We supply components to prosthetic workshops, which build them into arms for their own patients.
We need a battery-powered right hand with five moving digits, controlled by the wearer's muscle signals.

1. Volume is 600 hands a year. We aim to buy at 3,000 euros or less.
2. Adult size: at most 230 mm long overall, including the part inside the limb socket. The palm is at most 95 mm wide without the thumb, and 105 mm from the top of the wrist joint to the middle knuckle.
3. Mass is at most 550 g without the battery.
4. It fits our socket ring: 47 mm bore, 15 mm deep, with four M3 screws a quarter turn apart, 9.8 mm below the rim. Leads hang into the socket.
5. The socket supplies 7.2 V and 6 A at most. Muscle signals arrive on a four-wire digital lead.
6. The fingers go from open to a fist in 1.2 s.
7. Each fingertip presses with at least 4.4 N, and thumb and index finger pinch with 10.8 N.
8. Without power the hand carries 30 kg hung on four fingers, 5 kg pushing a straight fingertip back, 6 kg on a bent fingertip, and 35 N on the thumb pad.
9. The thumb meets the index fingertip, and also the side of the index finger.
10. The hand turns at least 300 degrees on the forearm. It stays put up to 2 N m, and stands a 5 N m twist at the end of its turn.
11. A knock on the back of a straight finger must not break it.
12. It is worn all day, with sweat, dust and splashes, but no immersion. Gripping surfaces are soft and don't slip.
13. A workshop technician can change a finger with its drive using hand tools, and reach the overload protection without opening the palm.

---

**Holding far more than it grips**

The loads without power size this hand. A fingertip has to press with 4.4 N but hold 6 kg, which is 59 N, with the battery flat. So I want a drive that locks itself.

A worm wheel at the knuckle would lock, but a wheel that fits the finger has a radius of about 6 mm. The bent middle fingertip moves 97 mm per radian of knuckle, so its teeth would carry 59 x 97 / 6 = 950 N. A cord would need a brake. I choose a lead screw in the palm that draws a bronze nut rod, with a pull link to the finger. The No. 6-32 thread has a lead angle of about 4.8 degrees against a friction angle near 10, so it holds without current.

The rod pulls 8.1 mm from the knuckle when the finger is open, and 8.9 mm in the fist. The fist takes 78 degrees of knuckle and 14.0 mm of stroke. At 1100 rpm and 0.794 mm a turn that is 0.96 s. A 64:1 head would give force from a weaker motor, but takes 3.1 s, so I stay at 20:1.

At 0.9 A the gear motor gives 0.045 N m. With 30% screw efficiency and 97% in the gears, the rod pulls 2 pi x 45 x 0.30 x 0.97 / 0.794 = 104 N. The straight tip moves 142 mm per radian, so 4.4 N needs 0.62 N m at the knuckle; the drive is rated at 0.75. For the pinch, the current rises to 1.8 A for a moment and the rod pulls 207 N. The index then presses with about 17 N, and the screw keeps it there.

In one line, screw, bearings and motor reach 96 mm below the knuckle. Even with a 105 mm palm, the little finger's knuckle lies 8 mm lower than the middle one, and the frame's foot takes about 10 mm more. That leaves 87 mm. So the motor stands beside its screw, 11 mm away, and drives it through two equal 22-tooth gears.

**Fingers that stand, fold and follow**

One motor closes both joints. Two coupling links cross from behind the knuckle to ahead of the middle joint, and a flat-wire spring opens the finger.

With 5 kg on a straight fingertip, the load shouldn't go through the screw. Two heels on the finger segment stand on shoulders of the knuckle mount, 6 mm behind the pin. The linked tip has a lever of 126 mm, so the heels carry 49 x 126 / 6 = 1030 N over 14 mm², or 74 MPa. That rules out moulded PC-ABS segments. I take A356 aluminium, investment cast because the segment is a hollow sleeve with walls down to 1.2 mm. Forks and heels are cast with stock and milled.

The pull pin bears on the end of a curved slot. A knock on the back folds the finger by up to about 48 degrees while the pin runs up the slot. Beyond that, the screw's thrust washer takes the blow.

**A thumb with one motor, a wrist with none**

The thumb needs two movements. A sixth motor could swing it round the palm, but the price aim decides against that: the wearer sets the swing by hand, over 90 degrees, against a spring-loaded friction washer. The fifth motor lies inside the thumb, geared 40:1 and in line with its screw. Its rod swings the thumb through 50 degrees by a wishbone and bends the tip by a push link.

The wrist is also turned by hand. Another motor of this kind, 34 mm long, would bring the hand to 241 mm, and cost more. A hollow hub is pressed between acetal friction faces by a 680 N disc spring. With friction of 0.15 to 0.2 on mean radii of 7.7 and 19.4 mm, it slips at 2.8 to 3.7 N m. A pin in the hub meets a steel key in the collar at 175 degrees each way.

**Materials and processes at 600 a year**

The palm frame is milled from 7075-T6. Its two side rails are 14.5 mm deep where they pass the gears and carry all four fingers to the wrist. Drive housings, gear plates and mounts are milled from the same alloy, with bearing seats cut in one set-up. Spigot, hub and collar are turned from 6061-T6. Thumb swivel and wishbone are cast in 42CrMo4 steel. Coupling links are cut by laser from stainless spring strip.

The palm's three shells are moulded in PC-ABS, with 1.2 degrees of draft in the palm's skin. Pads are silicone moulded onto the metal tips. The first finger segments and the thumb's sleeves have silicone skins, 0.8 mm thick, bonded to their gripping sides before assembly. A ribbed silicone glove covers the palm, and its bellows follows the thumb. Four fingers share one drive design and three share one tip, which serves the price.

Gear motors with encoders, ball bearings, disc springs, dowels and screws are bought.

**Wires through a turning wrist**

A round board in the spigot receives both leads, with a 5 A fuse and the electrode processor. Four AWG24 wires and a signal pair pass through the hub's 9.6 mm bore, tied at both ends with a loose turn between. The main board lies behind the frame and has one current-limited bridge per motor. Each motor lead has two AWG28 and four AWG32 wires; the thumb's makes a loop under the bellows. The power lead is tied to an arm of the end cap, so a pull doesn't reach the board. Both boards are to be coated with acrylic lacquer against sweat, with sockets, fuse and switch masked; this isn't in the model yet.

**Assembly and service**

Each finger is built on the bench with its drive. Frame and hub are joined, and the split collar is closed over hub and spigot in a press. Then come the finger modules, thumb base, knuckle rim, palm shell, thumb, boards and end cap, then the heel shell, the silicone and the back shell.

To change a finger, the technician takes off back shell, glove, heel shell, rim and palm shell, unplugs the motor and undoes two M2 screws. The glove is bonded to the thumb's boot, so that lap has to be parted and bonded again. For the fuse, four snaps release the end cap and two screws the board on it.

**Check against the brief**
The model doesn't yet have four changes that I call for below: thrust bearings rated above 1030 N, thicker slot walls in the finger segments, stainless return springs, and lacquer on the boards.

- Price: not costed. Five motors, hand-set thumb and wrist, and shared finger parts serve it. Quotes for 600 a year are needed before release.
- Size: met. 207 mm overall, palm about 84 mm wide with its ribs, 93 mm to the middle knuckle.
- Mass: to be tested. I design for 490 g, but castings and silicone could bring it near 540 g, which leaves little for the stronger drives.
- Socket ring: met, in a ring bored to 47.0 mm or a little over. With a spigot of 47.0 mm, the ring's tolerance would have to give the clearance. I can't count on that, so the spigot is turned to f7, which is 0.025 to 0.050 mm under size, anodising included. The signal lead is drawn for I2C at 3.3 V, which the buyer has to confirm.
- Supply: met by calculation. Five digits closing draw 5 x 0.9 + 0.15 = 4.65 A; two gripping draw 3.75 A. That rests on the processor, as the bridges alone would allow 9.15 A, and has to be tested.
- Closing time: met by calculation, 0.96 s at free speed. The limit of 1.2 s allows 880 rpm, at which the rod still pulls 58 N; the return spring takes 7 N.
- Fingertip force: met by calculation, 5.3 N on a straight finger at 0.9 A.
- Pinch: met by calculation, 17 N from the index and about 26 N from the thumb. Motor ratings must be confirmed on ordering.
- 30 kg on four fingers: to be tested. With the load at the middle joint, the rod sees 74 x 40 / 8.9 = 330 N, but near the tip about 800 N, which needs the stronger thrust bearing.
- 5 kg on a straight finger: to be tested. The heels are at 74 MPa, and I estimate 155 MPa in the rails against a yield of 503.
- 6 kg on a bent finger: missed when the finger is nearly straight, and the weakest point. Just off its heels, the middle finger's rod sees 59 x 142 / 8.1 = 1030 N, and the thrust bearing is rated at about 640 N. In the fist it is 59 x 97 / 8.9 = 640 N, which leaves no margin. The wall ahead of the segment's slot is 2.1 mm thick, and also near yield. The lead screw is of the thumb screw's tempered steel, as its 2.5 mm neck sees 210 MPa, close to the yield of plain 303. Before release, the segment's foot has to be shaped again for a wall of about 3 mm ahead of the slot, and the drive needs a thrust bearing rated above 1030 N. A larger bearing pushes the motor away from its screw, so gears and palm depth have to be worked out again.
- 35 N on the thumb: to be tested.
- Thumb positions: not shown. The gap between thumb and index has to be measured in the model's pinch and key grip.
- Wrist: 350 degrees of turn, met; slip from 2.8 N m, met by calculation; 5 N m on the stop, to be tested.
- Knocks: to be tested.
- Soft grip: met for softness; slip, dry and wet, is to be tested. Palm and pads are silicone. The first finger segments and the thumb's sleeves would grip with bare metal, so their gripping sides have bonded silicone skins, which add about a gram in all. Sweat, splashes and dust: to be tested. The boards are to be coated, but the finger pivots have no seals. The return springs there are of blackened steel and would rust, so they have to be made of stainless wire.
- Service: met for the overload protection. Changing a finger is to be tested: it costs the glove's bond, and the thumb may have to be unpinned first. The buyer has to say whether re-bonding will do; if not, the lap must be made to open.

design.py (build123d, millimetres) builds the pieces and their assembly, and ends with product, the parts list, where each made piece names the folder of its shop programs. Its other words: bodies: what moves as one, the first standing still; joins: how the copies of a body hold; joints: a tree, each at 0 in the pose drawn; stops: copies that meet at the end of a range; loops: pins that close a linkage; couples: gears, screws, belts and cables; springs: their two ends; order: each copy with the way it comes from, and how far; show: about six seconds of the product at work; stands: false if it is held, hung or bolted down; mounted: what a wall, door or bench holds; bends: pressed aside as the other moves; part_of: the larger machine; carries: the load of its use; yearly: how many are made in a year; spec: the ratings, loads, sizes and flows of such a product; drives: what moves each axis; tools: tool points with their payload; harnesses: wires and cables with their ends, holds and runs, cut to length. Part 1 of 4:

FILE: design.py
"""Myoelectric right hand: five linear drives, a thumb that is swung by hand, and a friction wrist."""

import cmath
import math
from bisect import bisect
from collections import namedtuple
from functools import cache
from itertools import accumulate

from build123d import *


# kind: "drill", "ream", "tap" (right through), "stopped" (drilled to a depth), "blind" (tapped, with a run-out) or "flat" (a counterbore); lead: the chamfer at its mouth
Bore = namedtuple("Bore", "at along d depth kind lead", defaults=[0])
Finger = namedtuple("Finger", "x y z fan length")
RIGHT, LEFT, BACK, FRONT, UP, DOWN = (1, 0, 0), (-1, 0, 0), (0, 1, 0), (0, -1, 0), (0, 0, 1), (0, 0, -1)
PITCH = {1.6: 0.35, 2: 0.4, 2.5: 0.45, 3: 0.5, 3.5: 0.794, 5: 0.5, 6: 0.5}  # coarse, but for the lead screws (No. 6-32 UNC), the swing shaft and the nose of the thumb motor
RUN_OUT = 2  # pitches of drilled hole below a blind thread
TIGHT = 0.02  # interference of press fits
LEAD_IN, SINK = 0.4, 0.75  # chamfers of close fits, and for the head of a countersunk screw
BOND = 0.02  # play of seats that take retaining compound
PLAY = 0.04  # clearance of running fits
CAST_STOCK = 0.5  # on the faces of a casting that are milled
FAR = 150  # cutters reach this far

# ---- Wrist. Turned outlines are (radius, z), from below.
SPIGOT_R, SPIGOT_TOP = 46.96 / 2, 15  # enters the limb socket's bore of 47: turned to f7, anodising included
COLLAR_R, COLLAR_TOP = 53 / 2, 28
SPIGOT_FOOT, SPRING_SEAT = 2, 19.2
SPIGOT_OUTSIDE = [(23.2, SPIGOT_FOOT), (SPIGOT_R, 2.3), (SPIGOT_R, SPIGOT_TOP), (26.3, SPIGOT_TOP), (26.3, 15.7), (18.5, 15.7), (18.5, 18), (20.5, 18), (20.5, 19.7), (20.2, 20)]
SNAP_GROOVE_R, SNAP_GROOVE = 21, (6, 8)  # for the barbs of the end cap
SPIGOT_INSIDE = [(20.9, SPIGOT_FOOT), (20.5, 2.4), (20.5, SNAP_GROOVE[0]), *((SNAP_GROOVE_R, z) for z in SNAP_GROOVE), (22.3, 8), (22.3, 13.4), (20.5, 13.4), (20.5, 14), (16.8, 14), (16.8, 17.2), (7.5, 17.2), (7.5, 18.5), (8.6, 18.5),
                 (8.6, SPRING_SEAT), (14.15, SPRING_SEAT), (14.15, 20)]
SOCKET_SCREW_Z, SOCKET_SCREW_TURN = 5.2, -118  # the socket's four M3 screws enter by 3
CAP_TURN, LEAD_TURN, LEAD_SLOT_W, LEAD_SLOT_FROM, LEAD_SLOT_CORNER = -150, 54, 7, 13, 1  # the leads leave through this slot in the end face, and hang straight down into the socket
COLLAR_OUTSIDE = [(26.2, 16), (COLLAR_R, 16.3), (COLLAR_R, 23), (24, COLLAR_TOP)]
COLLAR_INSIDE = [(18.6, 16), (18.6, 18), (20.5, 18), (20.5, 26), (18.6, 26), (18.6, COLLAR_TOP)]
COLLAR_TURN, COLLAR_SLIT = -30, 0.4
COLLAR_SCREW_X, COLLAR_SCREW_Z, COLLAR_GRIP, COLLAR_SEAT_D = 23.5, 19.8, 3, 5.5
KEY_TURN, KEY_W, KEY_H, KEY_Z, KEY_CORNER, KEY_FROM, KEY_TO = 60, 9, 4, 20.5, 1.1, 20.7, 27.2
KEY_NOSE_W, KEY_NOSE_H, KEY_NOSE_Z, KEY_NOSE_FROM, KEY_ROOT_W, KEY_ROOT_FROM = 1.4, 1.8, 21.1, 15.8, 6.6, 17.5  # it lies clear between spigot and hub, and comes away with the rear collar
COLLAR_PIN_Y, COLLAR_PIN_Z, COLLAR_PIN_LENGTH, COLLAR_NOTCH_FOOT = 19, 19.1, 6, 17.8  # a pin in line with the collar's screws clocks it to the spigot, and passes on a blow on the stop
STOP_PIN_R, STOP_PIN_Z = 16.6, 20.7
HUB_FOOT, HUB_TOP = 22.6, 30  # pressed down, the hub flattens its spring by 0.5 and stays clear of key and spigot
HUB_OUTSIDE = [(5.6, 16), (5.95, 16.4), (5.95, 22), (9.4, 22), (9.4, HUB_FOOT), (20.3, HUB_FOOT), (20.3, 25), (18.3, 25), (18.3, 29.6), (17.9, HUB_TOP)]
HUB_INSIDE = [(5.2, 16), (4.8, 16.4), (4.8, 23), (8.5, HUB_TOP)]
HUB_SCREWS, HUB_SCREW_Z = [(-12, 6.5), (-4, 12.5), (4, 12.5), (13, 6)], 26.5
FRAME_PINS, SPRING_PIN_D, SPRING_PIN_LENGTH = [(-15.2, 3.6), (12.3, 10.4)], 1.5, 8
HUB_POCKET, HUB_POCKET_FLOOR = [(-14.5, 2, 2.2), (-13, -10, 8), (0, -18, 13), (16, -9.5, 11), (16.5, 2, 2.2)], 24.4
WRIST_BUSH_OUTSIDE = [(7.2, 16), (7.53, 16.4), (7.53, 18.5), (8.5, 18.5), (8.5, 19.1)]
WRIST_BUSH_INSIDE = [(6.03, 16), (6.03, 18.8), (6.3, 19.1)]
WRIST_SPRING = (28, 14.2, 0.8, 1.3)  # outside, bore, thickness, height as fitted (1.8 when free)
SHIM_T, WRIST_SHIM = 0.5, (6, 9, SPRING_SEAT + WRIST_SPRING[3])  # inner radius, outer radius, z
FRICTION_T, FRICTION_DISC, FRICTION_RING = 1, (6.1, 9.2, WRIST_SHIM[2] + SHIM_T), (18.4, 20.4, 25)
CAP_R, CAP_FACE_R, CAP_RIM_R, CAP_RIM_TOP, CAP_WALL = 22.8, 19.6, 20.45, 3.5, 1.2
CAP_LABEL, CAP_LABEL_DEPTH = (12, 22), 0.2
CAP_POSTS, WRIST_BOARD_Z, WRIST_BOARD_R = [(11, -11), (-11, 11)], 7, 20
CAP_TAB_W, CAP_TAB_T, CAP_TAB_GAP, CAP_TAB_TOP, CAP_BARB_R, CAP_BARB_RISE = 6, 1, 1, 6.9, 20.82, 0.15  # four snaps between the socket's screws; a blade in the lead slot lifts the cap
TIE_ARM, TIE_ARM_Y, TIE_ARM_T, TIE_ARM_Z, TIE_HOOK = (9.5, 18.9), 2.5, 1.6, (2.6, 5.2), 0.9  # the power lead is tied to a hooked arm over the slot: 23 MPa at a pull of 20 N
TIE_TURN, TIE_R, TIE_SPAN = 22, 15.6, 4.2  # a cable tie through two holes in the wrist board holds the wrist link above it and the signal lead below
BOARD_T = 1

# ---- Fingers. Places in a finger are (y, z) from its knuckle; +y is the back of the hand.
FINGERS = {"index": Finger(28.5, 2.5, 117, 4, 36), "middle": Finger(9, 5, 121, 0, 40), "ring": Finger(-11, 4, 117, -4, 36), "little": Finger(-30.3, 1.5, 112.7, -7, 32)}
KNUCKLE_RANGE = 78
LEAN = 7  # of the open proximal segment
PIN_D, DOWEL_D, BUSH_D = 2.5, 2, 3.5
FORK, TONGUE, MIDDLE_FORK, TIP_TONGUE, FORK_DEPTH = 7, 6.8, 8.7, 8.5, 4.5  # the milled forks of a proximal segment, what goes into each, and their depth from the pin
CHANNEL, EARS, PIN_SEAT_D = 7.4, 12, 4.5  # the cast room between the forks; over the spot faces of the ears
LUG, LUG_SLOT, LINK_T = 2.4, 2.6, 1
ANCHOR = (4.5, 7.2)  # coupling pin on the mount
TIP_PIN = (-7.3, 2.1)  # coupling pin on the tip, from the middle joint
LINK_EYE, TIP_EYE, LINK_WAIST, LINK_KNEE, LINK_NECK = 2.4, 2.9, 3, (-1.4, 10), (-0.7, -5)  # the neck, from the upper eye, clears the spring
CRANK, SLOT_END, SLOT_BOW, SLOT_W = (-9, 6.5), (-6, 14), 14, 2.1  # the pull pin, and the relief slot that runs on from it
ROD_Y, ROD_PIN_Z = -6.5, -12.5
# Lofted bodies are rows (z, x from, x to, y front, y back, fullness of the back, fullness of the front, hollow of the front).
# The foot is full at the front: in the fist, the pull pin bears on the wall ahead of its slot.
SLEEVE_FOOT = [(2, -7.35, 7.35, -11.2, 7.2, 3.2, 4.5, 0), (5.5, -7.35, 7.35, -11.3, 6.7, 3.1, 4.5, 0), (10, -7.1, 7.1, -11.2, 6.1, 3.1, 4.2, 0), (18, -6.5, 6.5, -10.1, 5, 3, 2.8, 0)]
SLEEVE_HEAD = [(-10, -6.6, 6.6, -10.2, 4.3, 2.8, 2.7, 0), (-3, -6.9, 6.9, -10.3, 4.3, 3, 2.7, 0)]  # z from the middle joint
SLEEVE_WALL, SLEEVE_CORE_Z = 1.2, 16
SLEEVE_SCOOP = [(8, -3.5), (0, -3.5), (-7, -12.5, 8), (-13, -15.5)]  # z from the middle joint
SLEEVE_HEM = [(-13, 7), (-8, 3, 4), (2, 2.6), (9, 4)]
SLEEVE_BACK_WINDOW, WINDOW_CORNER = 14.5, 1.5
SKIN_T = 0.8  # silicone on the gripping sides of the proximal segments and the thumb's sleeves
KNUCKLE_EAR, MIDDLE_EAR, TIP_EAR, TIP_ROOT = 3.2, 2.9, 3.3, ((-2.2, 7), 2.8)
# The open finger stands with two heels on the shoulders of its mount, and the rod runs on and goes slack: 49 N on the tip is 1030 N (74 MPa) there, and nothing on the thrust bearing.
HEEL_Z, HEEL_FROM, HEEL_TO, HEEL_BLEND = 2.5, 4.6, 7.4, [(7.4, 4.2, 2), (4, 11), (4, 3.4)]
MOUNT_SHOULDER_FRONT, MOUNT_SHOULDER_FOOT = 4, -2
KEEPER, KEEPER_D, KEEPER_LENGTH, KEEPER_SEAT_D = (0.9, -7), 1.6, 5, 3.4  # studs that keep the spring's leg, z from the middle joint
TIP_ROWS = [(4, -7, 7, -10.2, 4, 2.6, 2.5, 0), (9, -6.6, 6.6, -11, 2.7, 2.4, 2.4, 0), (16, -6.2, 6.2, -12, 0.6, 2.3, 2.3, 0), (23, -6.1, 6.1, -14.4, -1.6, 2.2, 2.3, 0),
            (30, -5.9, 5.9, -18.3, -6, 2.2, 2.3, 0), (36.6, -5.5, 5.5, -21.8, -11, 2.2, 2.2, 0), (41.6, -4.6, 4.6, -23.6, -15, 2, 2, 0), (44.6, -2.9, 2.9, -23.3, -18.1, 2, 2, 0), (45.8, -0.7, 0.7, -21.7, -20.4, 2, 2, 0)]
TIP_SEAM = [(6, 5.5), (-1.8, 7, 3), (-5, 16), (-5.8, 23, 10), (-11, 30), (-15.6, 37), (-18.4, 42.6), (-19, 48)]  # the metal back meets the pad
TIP_RIB = [(-8.3, 8), (-9.8, 17), (-12.2, 24), (-19.8, 38.5, 1.2), (-15.5, 39.5), (-8.5, 29.5), (-3.4, 23), (-0.5, 8)]
TIP_KEYS, TIP_KEY_D, TIP_RIB_W = [(-7.6, 19), (-11.7, 28)], 1.8, 3  # the pad is moulded through these
TIP_HEM = [(-14, 8.5), (-7, 7.5, 6), (-2, 4.3, 4), (7, 4.3)]
TIP_PLUG, TIP_PLUG_TOP = 1.3, 11
LITTLE_TIP = (0.92, 0.58, 0.63)  # girth, lean and length of the little finger's tip above its root, against the others
# The return spring is flat wire wound on edge: 15.4 N mm a radian, 23 N mm with the finger open, and 47 N mm (1180 MPa) in the fist.
# Winding thickens its inner edge to 0.42: the coil is 4.96 long when open and 5.07 in the fist, in a milled room of 5.5.
SPRING_DEPTH, SPRING_WIDTH, SPRING_R, SPRING_COILS, SPRING_PITCH, SPRING_PRELOAD = 0.8, 0.4, 3.5, 10, 0.44, 85
SPRING_START, SPRING_END, SPRING_KNEE_R, SPRING_LEG, SPRING_TOE = -30, 80, 2, 5.5, 4  # where the legs leave the coil, from the back of the segment
SPRING_ROOM, SPRING_ROOF, SPRING_FRONT, SPRING_WALL, ARBOR_D = 5.5, 4.1, -4.4, 2.8, 5.7  # the toe presses on the tip's roof, the leg on the segment's back wall
MOUNT_FOOT, MOUNT_FRONT, MOUNT_BACK, MOUNT_BOSS = -22, -2.8, 7, 3
MOUNT_SIDE_SCREWS, MOUNT_SCREW_X = [(-0.4, -6.5), (-0.4, -13.8)], -2.4
POST_SCREW_LENGTH = 5  # the side screws run on through the post, and bear in both cheeks of the mount
MOUNT_BACK_SCREWS = [-9.5, -17.5]
PULL_HEAD, PULL_EYE, PULL_NECK, PULL_NECK_Z, ROD_EYE = 11, 2.2, 3.2, 6.5, 2.3

# ---- Linear drives
ROD_D, ROD_FOOT, ROD_THREAD, ROD_EAR, ROD_RELIEF, ROD_PIN_LENGTH = 7, -35.8, 7, 3, 3.6, 6
ROD_FLAT, ROD_STOP_Z, OVERRUN = 2.45, -27, 0.4  # a cross pin lies on the rod's flat, and the end of the flat meets it just past open
ROD_PLUG_D, ROD_PLUG_T = 3.8, 1  # a bonded plug shuts the rod's bore under the fork
WIPER, WIPER_Z, WIPER_GROOVE_D, WIPER_GROOVE_W = (5, 1), -30.5, 5.25, 1.3  # O-ring 5 x 1: it shuts the guide below the rod's flat
LEAD_D, LEAD_TIP, LEAD_GROOVE = 3.5, -31, 1.4
THRUST = (4, 9, 4)  # F4-9M thrust ball bearing: bore, outside, width
RADIAL = (3, 7, 3)  # 683 ball bearing; its outer ring floats, and takes no thrust
THRUST_WASHER, LEAD_COLLAR_R, LEAD_COLLAR_T, END_FLOAT = (2.3, 4.4, 0.5), 4.3, 1.4, 0.2  # inner radius, outer radius, thickness: it takes the collar when the digit is forced the other way
THRUST_Z, RADIAL_Z = -54, -62.2
PLATE_TOP, PLATE_FOOT, MOTOR_FACE = -58.3, -62.3, -60.3
PILOT_TOP, PILOT_LEAD = THRUST_Z - LEAD_COLLAR_T - END_FLOAT - THRUST_WASHER[2], 0.3
MODULE, TEETH, BACKLASH, GEAR_FACE, GEAR_HUB_D, GEAR_LENGTH, GEAR_Z = 0.5, 22, 0.06, 2.2, 8, 5.4, -68
SHAFT_FLAT, SET_SCREW_Z = 1, 3.8
MOTOR_Y = ROD_Y + MODULE * TEETH
MOTOR_D, MOTOR_LENGTH, MOTOR_BOSS, MOTOR_SCREW_X = 12, 34, 5, 4.5
MOTOR_ROOM, MOTOR_SEAMS = MOTOR_D + 0.25, (31, 11)  # the seams of encoder and gear head, from its face
HOUSING_R, HOUSING_NECK_R, HOUSING_SHOULDER, HOUSING_EAR, HOUSING_BRIDGE = 5.5, 4.5, -46, 2, -25.5
PLATE_SCREWS = [(-4.7, -2.1), (4.7, -2.1)]
POST_W, POST_FRONT, POST_BACK, POST_TOP = 3, -2.6, 2.2, -4.2

# ---- Thumb. Places in it are (y, z) along its own axis; +y is the nail side.
SWING_AT, SWING, SWING_RANGE = (17, -13), -45, (-55, 35)
THUMB_AT, THUMB_TILT, THUMB_RANGE = (24.4, 45.7), 37.5, (-12.5, 37.5)  # radius and height of its origin; from upright
THUMB_PIVOT, THUMB_ANCHOR = (-6.2, -2), (-14.7, -1.7)
THUMB_HINGE, THUMB_CRANK, THUMB_ROD_PIN = (-4.3, 65.8), (5.4, 67.8), (3, 58.5)
THUMB_DRIVE_Y = THUMB_ROD_PIN[0]
BARREL_R, BARREL_FOOT, BARREL_TOP, BARREL_STOCK = 5.8, 29, 53, 0.5
THUMB_RADIAL_Z, THUMB_THRUST_Z, THUMB_ROD_FOOT, THUMB_LEAD_TIP = 32.4, 35.8, 44.4, 53.5  # the screw's tip stays clear of the push link when the drive homes
GUIDE_TOP, GUIDE_SLOT = 58.5, (3, 3.4)  # the rod's pin runs in this slot (width, depth), and homes on its floor
GUIDE_FLANGE_R, GUIDE_FLANGE_T, GUIDE_FLAT = 5.65, 1.2, 5.05  # the flange sets the guide's depth, and its flat lies against the post
BLADE_T, BLADE_DEPTH = 1, 2.5  # the motor's blade in the end of the screw
THUMB_POST, THUMB_PIN_D, THUMB_HEAD_D = 11, 3, 4.4
THUMB_LINK_INSIDE, THUMB_LINK_OUTSIDE, THUMB_LINK_KNEE, THUMB_LINK_BOW = 12.1, 14.7, (-11.4, 12.5), (-4.1, 26.5)
THUMB_SCREW, THUMB_BOSS_X, THUMB_SCREW_X = (3.1, 40), 8, 9.7
THUMB_SLEEVE_ROWS = [(28.5, -10.3, 10.3, -10.9, 10.8, 2.5, 2.6, 0), (40, -10.2, 10.2, -10.4, 10.7, 2.5, 2.5, 0), (50, -10.1, 10.1, -10.2, 10.9, 2.5, 2.5, 0), (60.5, -10.3, 10.3, -10.3, 12.2, 2.6, 2.5, 0)]
THUMB_SLEEVE_WALL, THUMB_SLEEVE_MOUTH = 1.3, [(-14, 55.5), (14, 60)]
THUMB_TIP_ROWS = [(63, -7.4, 7.4, -7.5, 9.8, 3, 2.6, 0), (71, -7.9, 7.9, -9.4, 8.6, 2.8, 2.5, 0), (80, -8, 8, -10.6, 4.8, 2.4, 2.3, 0), (88, -7.2, 7.2, -10.4, 2.4, 2.2, 2.2, 0),
                  (93.4, -5.4, 5.4, -8.6, 0.8, 2, 2, 0), (96.4, -3, 3, -6.2, -0.8, 2, 2, 0), (97.4, -0.7, 0.7, -4, -2.8, 2, 2, 0)]
THUMB_PAD_SEAM = [(-13, 72), (1.8, 73, 5), (-0.5, 88), (-1.2, 100)]
THUMB_TIP_HEM = [(-12, 70.5), (-1, 69.5, 2), (2.5, 64.6, 2), (12, 63.3)]
THUMB_TIP_FLAT = [(-1, 60), (14, 60), (14, 71), (1, 71, 2)]
BASE_FOOT, BASE_TOP, BASE_CORNER, BASE_SCREWS = 34.5, 39.5, 3, [(8.5, 35), (17.5, 35), (17, 41.5)]
BASE_FLANGE, BASE_FLANGE_Y, BASE_KEY = [(5.8, 31), (20.2, 31), (20.2, 44.2), (14, 44.2), (14, BASE_TOP), (5.8, BASE_TOP)], -4, (37, 39.5, 1)  # (x, z); the key's foot, top and height
SWIVEL_FOOT, SWIVEL_TOP, SWIVEL_R, SWING_SHAFT_D, SWING_THREAD_D = 40.3, 45.5, 7, 7, 5
THUMB_LUG, THUMB_LUG_SLOT, SWIVEL_FORK, SWIVEL_EARS = 1.9, 2.3, 7.15, 10  # slot and fork have 0.4 and 0.35 of play, as they and their tongues are all cast
SWING_PIN_D, SWING_PIN_R, SWIVEL_WING, SWIVEL_WING_H = 2.5, 8.6, 7, 3.5  # the swing's stop
SWING_SPRING, SWING_SPRINGS = (14, 7.2, 0.8, 0.9), 3  # outside, bore, thickness, height as fitted (1.1 when free); they stand in series

# ---- Palm
PALM_ROWS = [(28.2, -24, 24, -24, 24, 2, 2, 0), (33, -26.5, 26, -23.2, 23.6, 2.3, 2.1, 0), (40, -33, 32, -21.4, 23.2, 2.9, 2.4, 0), (50, -37.5, 36.6, -19.2, 23, 3.4, 2.7, 0),
             (66, -40.5, 39, -16.6, 23, 3.6, 2.8, 1.5), (82, -42, 40, -14.8, 23, 3.6, 3, 3), (96, -42.5, 40.5, -14, 23, 3.6, 3.1, 3.5), (112, -42, 40.4, -14, 22.8, 3.5, 3.1, 3.5), (130, -40.5, 39, -14, 22, 3.4, 3.1, 3.5)]
HOLLOW_X, HOLLOW_W = 2, 19
GLOVE_WALL, LINER_WALL, SHELL_WALL, RIM_WALL = 1.2, 1.4, 1.8, 1.5
GLOVE_LIP = 1.2  # its edge turns in over the palm and heel shells, and is trapped there by the rim and the back shell
# Lines across the palm are (x, z).
GLOVE_LINE = [(-48, 85.5), (-28, 90.4), (-12, 93.6), (7, 95.8), (26, 96.6), (48, 96)]
DECK_LINE = [(-48, 93.5), (-28, 95.4), (-10, 100), (9, 102), (28, 100.6), (48, 99)]
KNUCKLE_LINE = [(-48, 114), (-40, 118), (-31, 120.7), (-21.5, 120), (-11.5, 123.8), (-1.5, 123), (9, 126.6), (19.5, 123.4), (29, 124.6), (38, 122.4), (48, 118)]
SHOULDER = [(-4, -0.3), (3, -0.15), (10, 0.1), (14, 0.9), (17.5, 2.8), (20.5, 6.3), (22.5, 10.5), (24.5, 17)]  # y, drop of the back shell below the knuckle line
SHELL_EDGE_Y, SHELL_FOOT = 0.6, 42.5
SHELL_FLAP = (85, 96.5)  # height at which the side flaps begin, on the little finger's side and on the thumb's
RIB_R, RIB_FIRST, RIB_PITCH, RIB_WRAP = 1.35, 4, 4.4, 9
RIB_ENDS = [34, 34, 8, -1, -6, -10, -13, -15.5, -17.5, -19]
RIM_WING, RIM_INSIDE = [(-6.5, 90), (-3.4, 104, 10), (2, 114)], (-40, 38.3)
DECK_HOLE_D, DECK_EDGE = 10, 1.2
BUTTON_AT, BUTTON_W, BUTTON_H = (-1, 97.6), 13.5, 19.5
SHELL_SCREWS, TAPPER_LENGTH = [(-36.5, 4.5, 104.5, 7.5), (-1, 8.5, 110, 11.5), (35, 4.5, 109.5, 7.5)], 9.5  # x, y of the frame's front, z, y of its back
LINER_SCREWS, LINER_SCREW_Y, HEEL_SCREW = [(-19, 38), (0, 89)], 6, (0, 34.5)
FRAME_FRONT, FRAME_BACK, FRAME_RAIL, FRAME_LOW = 1, 16, 12.5, 9.5
# The two side rails carry all four fingers. They stand forward of the frame, 14.5 deep where they pass the gears: 155 MPa at most there with 49 N on a straight finger.
RAIL_FRONT, RAIL_EDGE, RAIL_RAMP, RAIL_ENDS = -5, 6, [(-5, 60), (-1, 100)], (91.5, 97.5)  # their front, the step under the heel shell, their slope (y, z), and their tops
KNUCKLE_WALL_Y = 11.3  # the frame's top runs up under the lip of the back shell, and shuts the palm behind the knuckles
KNUCKLE_WALL = [(32, 121.5, 1), (29, 122, 5), (19, 120.4, 5), (16, 120.8, 5), (9, 123.5, 5), (-1.5, 119.5, 5), (-11.5, 120.8, 5), (-21, 117.2, 5), (-31, 118.1, 5), (-33, 117.7, 1)]
FRAME_OUTSIDE = [(-17, HUB_TOP), (17, HUB_TOP), (21, 33.5, 3), (30.3, 42.8, 6), (33.3, 49.4, 8), (35, 59.5, 30), (35.9, 74, 60), (37.2, 96, 40), (37.2, 113, 2), (32, 113, 2.2), *KNUCKLE_WALL,
                 (-33, 107.5, 2.2), (-38.8, 107.5, 2), (-38.8, 90, 40), (-36.5, 64, 60), (-33.5, 50.2, 12), (-29.8, 42.2, 6), (-21.4, 33.5, 3)]
TIE_POST = [(-1.2, 38.8, 2.2), (-1.9, 44.5, 1), (1.9, 44.5, 1), (1.2, 38.8, 2.2)]  # the wrist's wires are tied to it
FRAME_WINDOW = [(-28.6, 43.4, 2.2), (-21, 43.4, 6), (-15, 42, 6), (-9.5, 42), (-6.5, 38.8, 2.2), *TIE_POST, (6.5, 38.8, 2.2), (9.5, 42), (12.4, 42, 2.2), (14.6, 44.8), (22, 47.5, 6), (30.3, 47.5, 2.2), (31.4, 55, 10), (32.3, 69, 10), (33.4, 95.5, 2.2),
                (19, 96.5, 2.2), (17, 100, 2.2), (2, 100, 2.2), (2, 86, 1), (-2, 86, 1), (-2, 97, 2.2), (-18, 95.6, 2.2), (-20, 93, 2.2), (-34, 91, 2.2), (-32, 67, 10), (-30, 51, 10)]
BOARD_SCREWS = [(-11.5, 39.5), (11.5, 39.5), (-1, 103.6)]
BOARD_TOP, BOARD_NOTCH, DRIVER_HOLE_D = 83, 52, 3.6
BOARD_OUTLINE = [(-14.5, 36.5, 1), (-7.5, 36.5, 1), (-7.5, 41, 2), (-12.5, 46, 2), (-12.5, BOARD_NOTCH, 1), (12.5, BOARD_NOTCH, 1), (12.5, 46, 2), (7.5, 41, 2), (7.5, 36.5, 1), (14.5, 36.5, 1),
                 (24, 49, 2), (24, BOARD_TOP, 1), (3.2, BOARD_TOP, 1), (3.2, 106.5, 1), (-5.2, 106.5, 1), (-5.2, BOARD_TOP, 1), (-25, BOARD_TOP, 1), (-25, 49, 2)]
SOCKET_X = {"index": 18, "middle": 8, "ring": -9.4, "little": -19.4, "thumb": 8, "link": -5}  # on the main board
SWITCH_H, SWITCH_GAP = 2.1, 0.25
VOLTS, MOST_AMPS, MOTOR_AMPS, GRIP_AMPS, IDLE_AMPS = 7.2, 6, 0.9, 1.8, 0.15
HAND_AMPS = max(5 * MOTOR_AMPS, 2 * GRIP_AMPS) + IDLE_AMPS  # five digits close together, two tighten together
LINK_NETS, ELECTRODE_NETS = ["VM", "VM", "GND", "GND", "TO_WRIST", "TO_HAND"], ["GND", "SCL", "SDA", "+3V3"]

# ---- Silicone round the thumb. Rings are (centre, half width, half height, heading, tilt, how far the outer side curls back round the palm).
# The bellows is moulded with the glove. Its rings are the root, the middles of the bends (crests and troughs in turn), and the mouth.
FOLDS = [((18.3, -6, 52.5), 18.2, 18.5, -66, 3, 0), ((18.6, -18.6, 50.4), 19.9, 20, -84, 7, 8), ((20.8, -20.1, 49.8), 10.4, 14, -76, 8, 4.4), ((22.1, -21.3, 49.3), 18, 19.8, -73, 9, 4.4),
         ((24.3, -22.9, 49.8), 9.2, 12.4, -67, 11, 3), ((25.3, -24.5, 48.8), 15.1, 17.5, -61, 13, 1.9), ((29, -26.3, 47.4), 11.4, 14.4, -53, 14, 0)]
# The folds are hollow up to their crests. All round they hold more skin than they must span, over the whole swing and flexion: 39 for 34 where it is least, and 46 for 40 on the outer side.
FOLD_WALL, FOLD_BEND, MOUTH_LAND = 0.7, 0.25, 0.4  # the bend is the inner radius
BOOT_CUFF, BOOT_CUFF_T = 0.7, 0.7  # the boot's cuff lines this share of the last flank, and is bonded to it as a lap. Glove and boot are moulded apart
# The boot's rings in the thumb: pad-side point, nail-side point, half width, fullness.
BOOT = [((-17, 9), (10.6, -10.8), 13.2, 2.1), ((-16.5, 11.2), (13, -4.4), 13.7, 2.2), ((-15.6, 14.5), (13.3, 4), 13.4, 2.3), ((-14.2, 20), (12.7, 15), 12.8, 2.4),
        ((-12.9, 27), (12.3, 26), 12, 2.5), ((-12.2, 32.5), (12.3, 32.5), 11.7, 2.5)]
BOOT_WALL, BOOT_EDGE = 1.5, 1


# ======== Places

def turned(point, angle):
    p = complex(*point) * cmath.rect(1, math.radians(angle))
    return p.real, p.imag


def on_plane(point, x=0):
    return (x, *point)


def middle_joint(length):
    return turned((0, length), LEAN)


def coupling_pin(length):
    return tuple(a + b for a, b in zip(middle_joint(length), TIP_PIN))


def slant(a, b):
    """The turn about x that lays +z from a toward b."""
    return math.degrees(math.atan2(a[0] - b[0], b[1] - a[1]))


def toward(at, way):
    """Stands a round piece at a point, with its +z along way."""
    return Plane(at, z_dir=way).location


def point_in(place, point):
    return tuple(round(v, 4) for v in (place * Pos(*point)).position)


def way_in(place, way):
    return tuple(round(v, 6) for v in (place * Pos(*way)).position - place.position)


KNUCKLE = {name: Pos(f.x, f.y, f.z) * Rot(0, f.fan, 0) for name, f in FINGERS.items()}
MIDDLE = {name: KNUCKLE[name] * Pos(0, *middle_joint(f.length)) for name, f in FINGERS.items()}
SWIVEL = Pos(*SWING_AT) * Rot(0, 0, SWING - 90)
THUMB = SWIVEL * Pos(0, *THUMB_AT) * Rot(-THUMB_TILT, 0, 0)
COLLAR = Rot(0, 0, COLLAR_TURN)
CAP = Rot(0, 0, CAP_TURN)
LEAD_SLOT = CAP * Rot(0, 0, LEAD_TURN)
WRIST_BOARD = CAP * Pos(0, 0, WRIST_BOARD_Z + BOARD_T) * Rot(180, 0, 0)
MAIN_BOARD = Plane((0, FRAME_BACK, 0), x_dir=LEFT, z_dir=BACK).location
SWIVEL_PIVOT, SWIVEL_ANCHOR = (tuple(a + b for a, b in zip(THUMB_AT, turned(p, -THUMB_TILT))) for p in (THUMB_PIVOT, THUMB_ANCHOR))
ROD_PIN = (ROD_Y, ROD_PIN_Z)
PULL_LENGTH, PUSH_LENGTH = math.dist(ROD_PIN, CRANK), math.dist(THUMB_ROD_PIN, THUMB_CRANK)


# ======== Sketches and cutters

def outline(points):
    """A face through corners (u, v), or (u, v, radius) where they are rounded."""
    corners = []
    for before, p, after in zip(points[-1:] + points[:-1], points, points[1:] + points[:1]):
        at = Vector(*p[:2])
        a, b = (Vector(*before[:2]) - at).normalized(), (Vector(*after[:2]) - at).normalized()
        half = math.radians(a.get_angle(b)) / 2
        corners.append([at + a * (p[2] / math.tan(half)), at + (a + b).normalized() * (p[2] / math.sin(half) - p[2]), at + b * (p[2] / math.tan(half))] if len(p) > 2 else [at])
    edges = []
    for corner, following in zip(corners, corners[1:] + corners[:1]):
        edges += [Edge.make_three_point_arc(*corner)] if len(corner) > 1 else []
        edges.append(Edge.make_line(corner[-1], following[0]))
    face = Face(Wire(edges))
    return face if face.normal_at().Z > 0 else -face


def strap(*eyes):
    """Round eyes (centre, radius), each joined to the next by their tangents."""
    with BuildSketch() as sketch:
        for (a, ra), (b, rb) in zip(eyes, eyes[1:]):
            a, b = complex(*a), complex(*b)
            sides = [cmath.rect(1, cmath.phase(b - a) + s * math.acos((ra - rb) / abs(b - a))) for s in (1, -1)]
            add(outline([(p.real, p.imag) for p in (a + ra * sides[0], b + rb * sides[0], b + rb * sides[1], a + ra * sides[1])]))
        for at, radius in eyes:
            with Locations(at):
                Circle(radius)
    return sketch.sketch


def above(line, reach=FAR):
    """All that lies above a line of corners, or below it with a negative reach."""
    return outline([*line, (line[-1][0], reach), (line[0][0], reach)])


def across(sketch, width=FAR, x=0):
    """A side view (y, z) drawn out along x."""
    return extrude(Plane.YZ.offset(x - width / 2) * sketch, amount=width, dir=RIGHT, mode=Mode.PRIVATE)


def through(sketch, front=-FAR / 2, back=FAR / 2):
    """A palm view (x, z) drawn out along y."""
    return extrude(Plane.XZ.offset(-front) * sketch, amount=back - front, dir=BACK, mode=Mode.PRIVATE)


def block(x, y, z):
    return Solid.make_box(x[1] - x[0], y[1] - y[0], z[1] - z[0], Plane((x[0], y[0], z[0])))


def peg(at, along, d, length, draft=0):
    plane = Plane(at, z_dir=along)
    return Solid.make_cone(d / 2, d / 2 + length * math.tan(math.radians(draft)), length, plane) if draft else Solid.make_cylinder(d / 2, length, plane)


def bore(holes):
    """Cuts a table of holes from the piece that is being built."""
    for h in holes:
        add(peg(h.at, h.along, h.d, h.depth), mode=Mode.SUBTRACT)
        if h.kind == "blind":
            add(peg(h.at, h.along, h.d - PITCH[h.d], h.depth + RUN_OUT * PITCH[h.d]), mode=Mode.SUBTRACT)
        if h.lead:
            add(peg(h.at, h.along, h.d + 2 * h.lead, h.lead + 0.2, -45), mode=Mode.SUBTRACT)


def cross_hole(point, d, width, kind="ream"):
    return Bore(on_plane(point, width / 2), LEFT, d, width, kind)


def half_section(outside, inside=None):
    return Plane.XZ * outline([*outside, *(inside or [(0, outside[0][1]), (0, outside[-1][1])])[::-1]])


# ======== Lofted skins

def row_at(rows, share):
    """The row at a share of the way along a body, on curves that never overshoot the given rows."""
    steps = [math.hypot(b[0] - a[0], max(abs(v - u) for u, v in zip(a[1:5], b[1:5]))) for a, b in zip(rows, rows[1:])]
    rates = [[(v - u) / h for u, v in zip(a, b)] for a, b, h in zip(rows, rows[1:], steps)]
    slopes = [rates[0], *([2 * p * q / (p + q) if p * q > 0 else 0 for p, q in zip(a, b)] for a, b in zip(rates, rates[1:])), rates[-1]]
    s, k = share * sum(steps), 0
    while k < len(steps) - 1 and s > steps[k]:
        s, k = s - steps[k], k + 1
    t, h = s / steps[k], steps[k]
    return [(1 + 2 * t) * (1 - t) ** 2 * a + t * (1 - t) ** 2 * h * p + t * t * (3 - 2 * t) * b + t * t * (t - 1) * h * q for a, b, p, q in zip(rows[k], rows[k + 1], slopes[k], slopes[k + 1])]


def skin_point(row, angle, mid, draft):
    """A point of a row's outline: 0 to pi runs over the back, 0 to -pi over the front."""
    z, x0, x1, front, back, full_back, full_front, hollow = row
    high, power = (back - mid, full_back) if angle > 0 else (front - mid, full_front)
    rise = round(abs(math.sin(angle)), 12) ** (2 / power)
    x = (x0 + x1) / 2 + ((x1 - x0) / 2 - draft * abs(high) * rise) * math.copysign(abs(math.cos(angle)) ** (2 / power), math.cos(angle))
    return Vector(x, mid + rise * (high + (angle < 0) * hollow * math.exp(-((x - HOLLOW_X) / HOLLOW_W) ** 2)), z)


def spaced(points, count):
    """Points at even steps along a fine line of points."""
    run = [0, *accumulate((b - a).length for a, b in zip(points, points[1:]))]
    spots = [(bisect(run, s := run[-1] * k / count) - 1, s) for k in range(1, count)]
    return [points[0], *(points[i] + (points[i + 1] - points[i]) * ((s - run[i]) / (run[i + 1] - run[i])) for i, s in spots), points[-1]]


def row_wire(row, mid, draft, count):
    mid, edges = (row[3] + row[4]) / 2 if mid is None else mid, []
    for side in (1, -1):
        points = spaced([skin_point(row, side * k * math.pi / 200, mid, draft) for k in range(201)], count)
        ways = [Vector(-draft, way * side, 0).normalized() * (points[1] - points[0]).length for way in (1, -1)]
        edges.append(Edge.make_spline(points, ways, parameters=list(range(count + 1)), scale=False))
    return Wire(edges)


def body(rows, wall=0, mid=None, draft=0, count=8, sections=14):
    """A smooth solid along z through rows. With wall: the room inside it, which runs 1 past both ends."""
    if wall:
        near = [(rows[max(k - 1, 0)], rows[min(k + 1, len(rows) - 1)]) for k in range(len(rows))]
        rows = [(r[0], *(r[i] + wall * math.hypot(1, (b[i] - a[i]) / (b[0] - a[0])) * (1 if i % 2 else -1) for i in range(1, 5)), *r[5:]) for r, (a, b) in zip(rows, near)]
        rows = [(rows[0][0] - 1, *rows[0][1:]), *rows[1:-1], (rows[-1][0] + 1, *rows[-1][1:])]
    return Solid.make_loft([row_wire(row_at(rows, k / (sections - 1)), mid, draft, count) for k in range(sections)])


PALM_DRAFT = math.tan(math.radians(1.2))


@cache
def palm(wall=0):
    return body(PALM_ROWS, wall, mid=0, draft=PALM_DRAFT, count=18, sections=18)


def line_edge(line, drop=0):
    return Edge.make_spline([Vector(x, z - drop) for x, z in line])


def under(line, drop=0):
    """The palm view of all that lies below a smooth line."""
    edge = line_edge(line, drop)
    corners = [edge @ 1, Vector(line[-1][0], 0), Vector(line[0][0], 0), edge @ 0]
    return Face(Wire([edge, *(Edge.make_line(a, b) for a, b in zip(corners, corners[1:]))]))


@cache
def shoulder(wall=0):
    """All that lies below the rolling top of the back shell."""
    near = [(SHOULDER[max(k - 1, 0)], SHOULDER[min(k + 1, len(SHOULDER) - 1)]) for k in range(len(SHOULDER))]
    leans = [math.atan2(b[1] - a[1], b[0] - a[0]) for a, b in near]
    return Solid.make_loft([Plane.XZ.offset(wall * math.sin(lean) - y) * under(KNUCKLE_LINE, drop + wall * math.cos(lean)).outer_wire() for (y, drop), lean in zip(SHOULDER, leans)])


@cache
def shell_field(gap=0):
    """The part of the palm's skin that the back shell takes, grown by gap."""
    wires = []
    for x, flap in zip((-60, 60), SHELL_FLAP):
        edge = [(SHELL_EDGE_Y - gap, FAR), (SHELL_EDGE_Y - gap, flap + 4 - gap, 6 + gap), (10.5 - gap, flap - 5 - gap, 12 - gap), (13 - gap, SHELL_FOOT - 0.5 - gap, 8 + gap), (45, SHELL_FOOT + 1.2 - gap), (45, FAR)]
        wires.append(Plane.YZ.offset(x) * outline(edge).outer_wire())
    return Solid.make_loft(wires, ruled=True)


def ring_plane(ring):
    centre, _, _, heading, tilt, _ = ring
    return Plane(centre, x_dir=(*turned((0, 1), heading), 0), z_dir=(*turned((math.cos(math.radians(tilt)), 0), heading), math.sin(math.radians(tilt))))


def oval_points(plane, half_w, half_h, full=2, curl=0):
    turns = [(k + 3) * math.pi / 6 for k in range(12)]
    radii = [(abs(math.cos(t)) ** full + abs(math.sin(t)) ** full) ** (-1 / full) for t in turns]
    flat = [(half_w * r * math.cos(t), half_h * r * math.sin(t)) for t, r in zip(turns, radii)]
    return [plane.from_local_coords((u, v, -curl * max(u, 0) ** 3)) for u, v in flat]


def oval(points):
    return Wire([Edge.make_spline(points, periodic=True, parameters=list(range(len(points) + 1)))])


def ring_points(ring, wall=0, past=0):
    return oval_points(ring_plane(ring).offset(past), ring[1] - wall, ring[2] - wall, curl=ring[5] / ring[1] ** 3)


def ruled(rings):
    return Solid.make_loft([oval(points) for points in rings], ruled=True)


def flank_normals(k):
    """The outward normals of the flank that follows a ring of the bellows."""
    near, far = ring_points(FOLDS[k]), ring_points(FOLDS[k + 1])
    middle = [a + b for a, b in zip(near, far)]
    return [(after - before).cross(b - a).normalized() for before, after, a, b in zip(middle[-1:] + middle[:-1], middle[1:] + middle[:1], near, far)]


def bend_ring(k, depth, share):
    """A ring at a depth under the skin, and a share of the way round a crest (odd k) or a trough."""
    radius = FOLD_BEND + FOLD_WALL - depth if k % 2 else -FOLD_BEND - depth
    return [p + a.rotate(Axis((0, 0, 0), a.cross(b)), share * a.get_angle(b)) * radius for p, a, b in zip(ring_points(FOLDS[k]), flank_normals(k - 1), flank_normals(k))]


def bend_rings(depth):
    return [bend_ring(k, depth, share) for k in range(1, len(FOLDS) - 1) for share in ((0, 1) if k % 2 == (depth > 0) else (0, 1 / 3, 2 / 3, 1))]


def fold_body():
    return ruled([ring_points(FOLDS[0]), *bend_rings(0), ring_points(FOLDS[-1])])


def fold_room():
    return ruled([ring_points(FOLDS[0], GLOVE_WALL, 0.5), *bend_rings(FOLD_WALL), *(ring_points(FOLDS[-1], GLOVE_WALL, past) for past in (-MOUTH_LAND, 1))])


def thumb_opening(depth):
    """Where the palm's skin gives way to the bellows: all that lies within its first flank."""
    return ruled([ring_points(FOLDS[0], depth * GLOVE_WALL / FOLD_WALL, 0.5), bend_ring(1, depth, 0), ring_points(FOLDS[0], -4, 25)])


def boot_wire(ring, wall=0, past=0):
    a, b = Vector(0, *ring[0]), Vector(0, *ring[1])
    return oval(oval_points(Plane((a + b) / 2, x_dir=LEFT, z_dir=Vector(LEFT).cross(a - b)).offset(past), ring[2] - wall, (a - b).length / 2 - wall, ring[3]))


def cuff_ring(depth, share):
    """A ring of the boot's cuff, so far inside the last flank of the bellows and a share of the way up it."""
    crest, mouth = bend_ring(len(FOLDS) - 2, FOLD_WALL + depth, 1), ring_points(FOLDS[-1], GLOVE_WALL + depth, -MOUTH_LAND - depth / 2)
    return [m + (c - m) * share for m, c in zip(mouth, crest)]


def boot_cuff():
    rings = [cuff_ring(BOOT_CUFF_T + 0.3, BOOT_CUFF), cuff_ring(PLAY, BOOT_CUFF), cuff_ring(PLAY, 0)]
    return THUMB.inverse() * ruled([ring_points(FOLDS[-1], 8, -5), *rings, ring_points(FOLDS[-1], GLOVE_WALL + PLAY, 0.2)])


def boot_body():
    return Solid.make_loft([oval(ring_points(FOLDS[-1])).moved(THUMB.inverse()), *map(boot_wire, BOOT)])


def boot_room():
    throat = [ring_points(FOLDS[-1], 0, -12), cuff_ring(BOOT_CUFF_T, BOOT_CUFF + 0.1), cuff_ring(BOOT_CUFF_T, 0), ring_points(FOLDS[-1], GLOVE_WALL + BOOT_CUFF_T, 0.9)]
    return Solid.make_loft([*(oval(ring).moved(THUMB.inverse()) for ring in throat), *(boot_wire(ring, BOOT_WALL) for ring in BOOT[:-1]), boot_wire(BOOT[-1], BOOT_WALL, 0.5)], ruled=True)


@cache
def palm_row(z):
    low, high = 0, 1
    for _ in range(14):
        share = (low + high) / 2
        low, high = (share, high) if row_at(PALM_ROWS, share)[0] < z else (low, share)
    return row_at(PALM_ROWS, low)


@cache
def glove_rib(number):
    """A round bead that runs from the edge of the hand across the palm, parallel to the glove's top."""
    top = line_edge(GLOVE_LINE).positions([k / 200 for k in range(201)])
    path, z = [], GLOVE_LINE[0][1] - RIB_FIRST - number * RIB_PITCH
    for degrees in range(150, 360):
        for _ in range(3):
            p = skin_point(palm_row(round(z, 1)), math.radians(degrees if degrees < 180 else degrees - 360), 0, PALM_DRAFT)
            z = top[bisect(top, p.X, key=lambda q: q.X)].Y - RIB_FIRST - number * RIB_PITCH
        if p.Y < RIB_WRAP and p.X < RIB_ENDS[number]:
            path.append(p)
    spine = Edge.make_spline(spaced(path, 14))
    steps = round(spine.length / 2)
    girths = [0.3, 0.92, *[1] * (steps - 3), 0.92, 0.3]
    planes = [Plane(spine @ (k / steps), x_dir=Vector(UP).cross(spine % (k / steps)), z_dir=spine % (k / steps)) for k in range(steps + 1)]
    return Solid.make_loft([Wire.make_circle(RIB_R * g, p.shift_origin(p.origin + p.x_dir * RIB_R * 0.6 * (1.1 - g))) for g, p in zip(girths, planes)])


# ======== Wrist

SPIGOT_HOLES = [Bore((*turned((SPIGOT_R, 0), a), SOCKET_SCREW_Z), (*turned((-1, 0), a), 0), 3, 3.6, "tap") for a in range(SOCKET_SCREW_TURN, 180, 90)]
HUB_HOLES = [*(Bore((x, y, HUB_FOOT), UP, 6, HUB_SCREW_Z - HUB_FOOT, "flat") for x, y in HUB_SCREWS), *(Bore((x, y, HUB_FOOT), UP, 3.4, HUB_TOP - HUB_FOOT, "drill") for x, y in HUB_SCREWS)]
STOP_PIN_AT = turned((-STOP_PIN_R, 0), COLLAR_TURN + KEY_TURN)

HUB_PIN_HOLES = [Bore((*STOP_PIN_AT, HUB_TOP), DOWN, 1.55, HUB_TOP - HUB_FOOT, "drill"), *(Bore((*at, HUB_TOP), DOWN, SPRING_PIN_D, HUB_TOP - HUB_FOOT, "drill") for at in FRAME_PINS)]
FRONT_COLLAR_HOLES = [Bore((s * COLLAR_SCREW_X, -COLLAR_SLIT / 2, COLLAR_SCREW_Z), FRONT, 2.5, 5.6, "blind") for s in (1, -1)]
REAR_COLLAR_HOLES = [*(Bore((s * COLLAR_SCREW_X, COLLAR_SLIT / 2, COLLAR_SCREW_Z), BACK, 2.8, COLLAR_GRIP, "drill") for s in (1, -1)),
                     Bore((0, COLLAR_PIN_Y, COLLAR_PIN_Z), BACK, DOWEL_D + 0.05, COLLAR_PIN_LENGTH, "stopped")]


def collar_notch():
    """The flared notch for the collar's pin, in the spigot's rim."""
    half = [(DOWEL_D / 2 + 0.05, COLLAR_PIN_Y - 0.4, 0.8), (DOWEL_D / 2 + 0.05, COLLAR_PIN_Y + 1.1), (DOWEL_D, COLLAR_PIN_Y + 2)]
    return COLLAR * Pos(0, 0, COLLAR_NOTCH_FOOT) * outline([*half, *((-x, *rest) for x, *rest in half[::-1])])


def make_spigot():
    with BuildPart() as spigot:
        revolve(half_section(SPIGOT_OUTSIDE, SPIGOT_INSIDE), Axis.Z)
        bore(SPIGOT_HOLES)
        extrude(collar_notch(), amount=FAR, mode=Mode.SUBTRACT)
    return spigot.part


def make_hub():
    with BuildPart() as hub:
        revolve(half_section(HUB_OUTSIDE, HUB_INSIDE), Axis.Z)
        extrude(Plane.XY.offset(HUB_POCKET_FLOOR) * outline(HUB_POCKET), amount=HUB_TOP, mode=Mode.SUBTRACT)
        bore(HUB_HOLES + HUB_PIN_HOLES)
    return hub.part


def make_front_collar():
    with BuildPart() as collar:
        revolve(half_section(COLLAR_OUTSIDE, COLLAR_INSIDE), Axis.Z)
        split(bisect_by=Plane.XZ.offset(COLLAR_SLIT / 2))
        bore(FRONT_COLLAR_HOLES)
    return collar.part


def collar_seats():
    """Pockets for the heads of the two clamping screws."""
    return [through(strap(*(((s * x, COLLAR_SCREW_Z), COLLAR_SEAT_D / 2) for x in (COLLAR_SCREW_X, 30))), front=COLLAR_GRIP) for s in (1, -1)]


def make_rear_collar():
    with BuildPart() as collar:
        revolve(half_section(COLLAR_OUTSIDE, COLLAR_INSIDE), Axis.Z)
        split(bisect_by=Plane.XZ.offset(-COLLAR_SLIT / 2), keep=Keep.BOTTOM)
        add(collar_seats(), mode=Mode.SUBTRACT)
        bore(REAR_COLLAR_HOLES)
        with BuildSketch(Plane.YZ.rotated((0, 0, KEY_TURN))):  # window for the stop key
            with Locations((0, KEY_Z)):
                RectangleRounded(KEY_W, KEY_H, KEY_CORNER)
        extrude(amount=KEY_TO, mode=Mode.SUBTRACT)
    return collar.part


def make_stop_key():
    with BuildPart() as key:
        with BuildSketch(Plane.YZ.offset(KEY_FROM)):
            with Locations((0, KEY_Z)):
                RectangleRounded(KEY_W + 2 * TIGHT, KEY_H + 2 * TIGHT, KEY_CORNER + TIGHT)
        extrude(amount=KEY_TO - KEY_FROM)
        chamfer(key.edges().group_by(Axis.X)[-1], LEAD_IN)
        for start, width in ((KEY_ROOT_FROM, KEY_ROOT_W), (KEY_NOSE_FROM, KEY_NOSE_W)):  # the nose that the hub's pin meets, on a wide root
            with BuildSketch(Plane.YZ.offset(start)):
                with Locations((0, KEY_NOSE_Z)):
                    Rectangle(width, KEY_NOSE_H)
            extrude(amount=KEY_FROM - start)
    return key.part


def make_turned(outside, inside=None):
    with BuildPart() as piece:
        revolve(half_section(outside, inside), Axis.Z)
    return piece.part


def make_ring(inner, outer, height):
    return make_turned([(outer, 0), (outer, height)], [(inner, 0), (inner, height)])


def make_wrist_bush():
    return make_turned(WRIST_BUSH_OUTSIDE, WRIST_BUSH_INSIDE)


def make_friction_disc():
    return make_ring(*FRICTION_DISC[:2], FRICTION_T)


def make_friction_ring():
    return make_ring(*FRICTION_RING[:2], FRICTION_T)


def under_tie_arm():
    return Rot(0, 0, LEAD_TURN) * block((LEAD_SLOT_FROM + LEAD_SLOT_CORNER, TIE_ARM[1]), (0, TIE_ARM_Y + TIE_ARM_T / 2 + 0.1), (0, TIE_ARM_Z[0]))


def make_end_cap():
    inside, arc, catch = CAP_RIM_R - CAP_WALL, math.degrees(CAP_TAB_W / CAP_RIM_R), SNAP_GROOVE[0]
    tab = [(CAP_RIM_R - CAP_TAB_T, CAP_WALL), (CAP_RIM_R, CAP_WALL), (CAP_RIM_R, catch - 0.02), (CAP_BARB_R, catch + CAP_BARB_RISE), (CAP_RIM_R, CAP_TAB_TOP), (CAP_RIM_R - CAP_TAB_T + 0.06, CAP_TAB_TOP)]
    with BuildPart() as cap:
        revolve(Plane.XZ * outline([(0, 0), (CAP_FACE_R, 0), (CAP_FACE_R + 1, 1), (CAP_R - 0.3, 1), (CAP_R, 1.3), (CAP_R, SPIGOT_FOOT), (CAP_RIM_R, SPIGOT_FOOT), (CAP_RIM_R, CAP_RIM_TOP - 0.3),
                                    (CAP_RIM_R - 0.3, CAP_RIM_TOP), (inside, CAP_RIM_TOP), (inside - 0.1, CAP_WALL), (0, CAP_WALL)]), Axis.Z)
        with BuildSketch(Plane.XY.offset(CAP_WALL)):  # the rim is broken for the snaps
            with PolarLocations(CAP_RIM_R, 4):
                Rectangle(6, CAP_TAB_W + 2 * CAP_TAB_GAP)
            Circle(CAP_RIM_R, mode=Mode.INTERSECT)
        extrude(amount=CAP_RIM_TOP, mode=Mode.SUBTRACT)
        for turn in range(0, 360, 90):
            revolve(Rot(0, 0, turn - arc / 2) * (Plane.XZ * outline(tab)), Axis.Z, arc)
        with BuildSketch():
            with PolarLocations(CAP_R, 1, LEAD_TURN):
                RectangleRounded(2 * (CAP_R - LEAD_SLOT_FROM), LEAD_SLOT_W, LEAD_SLOT_CORNER)
        extrude(amount=CAP_RIM_TOP, mode=Mode.SUBTRACT)
        with BuildSketch(Plane.XY.offset(CAP_WALL).rotated((0, 0, LEAD_TURN))):  # the arm for the power lead's tie
            with Locations((sum(TIE_ARM) / 2, TIE_ARM_Y)):
                Rectangle(TIE_ARM[1] - TIE_ARM[0], TIE_ARM_T)
        extrude(amount=TIE_ARM_Z[1] + TIE_HOOK - CAP_WALL, taper=0.6)
        add([under_tie_arm(), Rot(0, 0, LEAD_TURN) * block((TIE_ARM[0], TIE_ARM[1] - TIE_HOOK), (0, LEAD_SLOT_W / 2), (TIE_ARM_Z[1], WRIST_BOARD_Z))], mode=Mode.SUBTRACT)
        with BuildSketch():  # recess for the label
            RectangleRounded(*CAP_LABEL, 1.5)
        extrude(amount=CAP_LABEL_DEPTH, mode=Mode.SUBTRACT)
        for x, y in CAP_POSTS:
            add(peg((x, y, WRIST_BOARD_Z), DOWN, 4.6, WRIST_BOARD_Z - 1, 1.5))
            add(peg((x, y, WRIST_BOARD_Z), DOWN, 1.6, 4.8, -0.6), mode=Mode.SUBTRACT)
            add(peg((x, y, 0), UP, 2.4, 0.6, -10), mode=Mode.SUBTRACT)
    return cap.part


def make_wrist_board():
    with BuildPart() as board:  # its parts face the end cap
        with BuildSketch():
            Circle(WRIST_BOARD_R)
            with Locations(*[(x, -y) for x, y in CAP_POSTS]):
                Circle(1.2, mode=Mode.SUBTRACT)
            with Locations(*[turned((TIE_R + s * TIE_SPAN / 2, 0), -TIE_TURN) for s in (1, -1)]):
                Circle(1.1, mode=Mode.SUBTRACT)
        extrude(amount=BOARD_T)
    return board.part


# ======== Palm

MOUNT_GRIP = 2  # of the frame under each screw that holds a knuckle mount
MOUNT_SCREWS = [point_in(KNUCKLE[name], (0, MOUNT_BACK + MOUNT_GRIP, z)) for name in FINGERS for z in MOUNT_BACK_SCREWS]
BASE_SCREW_Y, RIM_SCREW = FRAME_FRONT + 3.8, BOARD_SCREWS[2]
FRAME_BACK_HOLES = [*(h for x, y, z in MOUNT_SCREWS for h in (Bore((x, FRAME_BACK, z), FRONT, 4.2, FRAME_BACK - y, "flat"), Bore((x, y, z), FRONT, 2.3, MOUNT_GRIP, "drill"))),
                    *(h for x, z in BASE_SCREWS for h in (Bore((x, FRAME_BACK, z), FRONT, 4.8, FRAME_BACK - BASE_SCREW_Y, "flat"), Bore((x, BASE_SCREW_Y, z), FRONT, 2.7, BASE_SCREW_Y - FRAME_FRONT, "drill"))),
                    *(h for x, z in LINER_SCREWS for h in (Bore((x, FRAME_BACK, z), FRONT, 5, FRAME_BACK - LINER_SCREW_Y, "flat"), Bore((x, LINER_SCREW_Y, z), FRONT, 2.4, LINER_SCREW_Y - FRAME_FRONT, "drill"))),
                    *(Bore((x, back, z), FRONT, 2.4, back - front, "drill") for x, front, z, back in SHELL_SCREWS),
                    *(Bore((x, FRAME_BACK, z), FRONT, 2, 3.8, "blind") for x, z in [*BOARD_SCREWS[:2], HEEL_SCREW]),
                    Bore((RIM_SCREW[0], FRAME_BACK, RIM_SCREW[1]), FRONT, 2, FRAME_BACK - SHELL_SCREWS[1][1], "tap")]  # for the board from behind, and the rim from in front
FRAME_FOOT_HOLES = [*(Bore((x, y, HUB_TOP), UP, 3, 5.5, "blind") for x, y in HUB_SCREWS), *(Bore((*at, HUB_TOP), UP, SPRING_PIN_D, SPRING_PIN_LENGTH / 2 + 0.5, "stopped") for at in FRAME_PINS)]
# Steps in the frame: palm views, and the y that is left there.
FRAME_BACK_STEPS = [([(-45, 20), (-13.6, 20), (-13.6, 55), (-25, 55), (-25, 80), (-36.8, 80), (-36.8, 130), (-45, 130)], FRAME_LOW),
                    ([(45, 20), (13.6, 20), (13.6, 40), (11, 43), (11, 55), (25, 55), (25, 84), (35, 84), (35, 130), (45, 130)], FRAME_LOW),
                    ([(45, 33.5), (21, 33.5), (28.9, 42.4), (32.5, 49.6), (34.3, 59), (35.9, 74), (45, 74)], RAIL_EDGE),
                    ([(-45, 86), (-5, 86), (-5, 130), (-45, 130)], 13.6), ([(45, 86), (3, 86), (3, 107.2), (-6, 107.2), (-6, 130), (45, 130)], 14.2), ([(45, 78), (17, 78), (17, 130), (45, 130)], FRAME_RAIL),
                    ([(-45, 78), (-17, 78), (-17, 130), (-45, 130)], FRAME_RAIL), ([(-5, 80), (5, 80), (5, 96), (-5, 96)], LINER_SCREW_Y),
                    *(([(x + u, z + v, 2.2) for u, v in ((-2.5, -2.5), (2.5, -2.5), (2.5, top), (-2.5, top))], y) for (x, _, z, y), top in zip(SHELL_SCREWS, (12, 5.4, 12)))]  # seats for the back shell's bosses
FRAME_FRONT_STEPS = [([(-9, 25), (5.5, 25), (5.5, 45), (-9, 45)], FRAME_LOW),  # way for the wrist's wires
                     ([(-45, RAIL_ENDS[0]), (-28, RAIL_ENDS[0]), (-28, 130), (-45, 130)], SHELL_SCREWS[0][1]), ([(45, RAIL_ENDS[1]), (28, RAIL_ENDS[1]), (28, 130), (45, 130)], SHELL_SCREWS[2][1]),
                     ([(-28, 88), (-6, 88), (-6, 99), (6, 99), (6, 88), (28, 88), (28, 130), (-28, 130)], SHELL_SCREWS[1][1]),
                     ([(-45, 107.5), (-28, 107.5), (-17, 112), (-4.5, 112.5, 2.2), (-4.5, 130), (-45, 130)], KNUCKLE_WALL_Y), ([(45, 113), (20, 113), (13, 115.5), (2.5, 115.5, 2.2), (2.5, 130), (45, 130)], KNUCKLE_WALL_Y),
                     ([(2.5, 117.5, 2.2), (15.6, 117.5, 2.2), (15.6, 130), (2.5, 130)], FINGERS["middle"].y + MOUNT_BACK + 0.3),  # room for the shoulders of the middle mount
                     *(([point_in(KNUCKLE[name], (x, 0, z))[::2] for x, z in ((-FORK / 2, -26), (FORK / 2, -26), (FORK / 2, 3), (-FORK / 2, 3))], f.y + MOUNT_BACK) for name, f in FINGERS.items())]
FRAME_FACE = [(-45, 20), (45, 20), (45, 40.5), (21, 40.5), (21, RAIL_ENDS[1]), (45, RAIL_ENDS[1]), (45, 130), (-45, 130), (-45, RAIL_ENDS[0]), (-22.5, RAIL_ENDS[0]), (-22.5, 38), (-30, 30), (-45, 30)]  # all but the rails
FRAME_KEYWAY, KEYWAY_FLOOR = [(3, BASE_KEY[0]), (30, BASE_KEY[0]), (30, BASE_KEY[1]), (3, BASE_KEY[1])], FRAME_FRONT + BASE_KEY[2] + 0.2  # for the thumb base
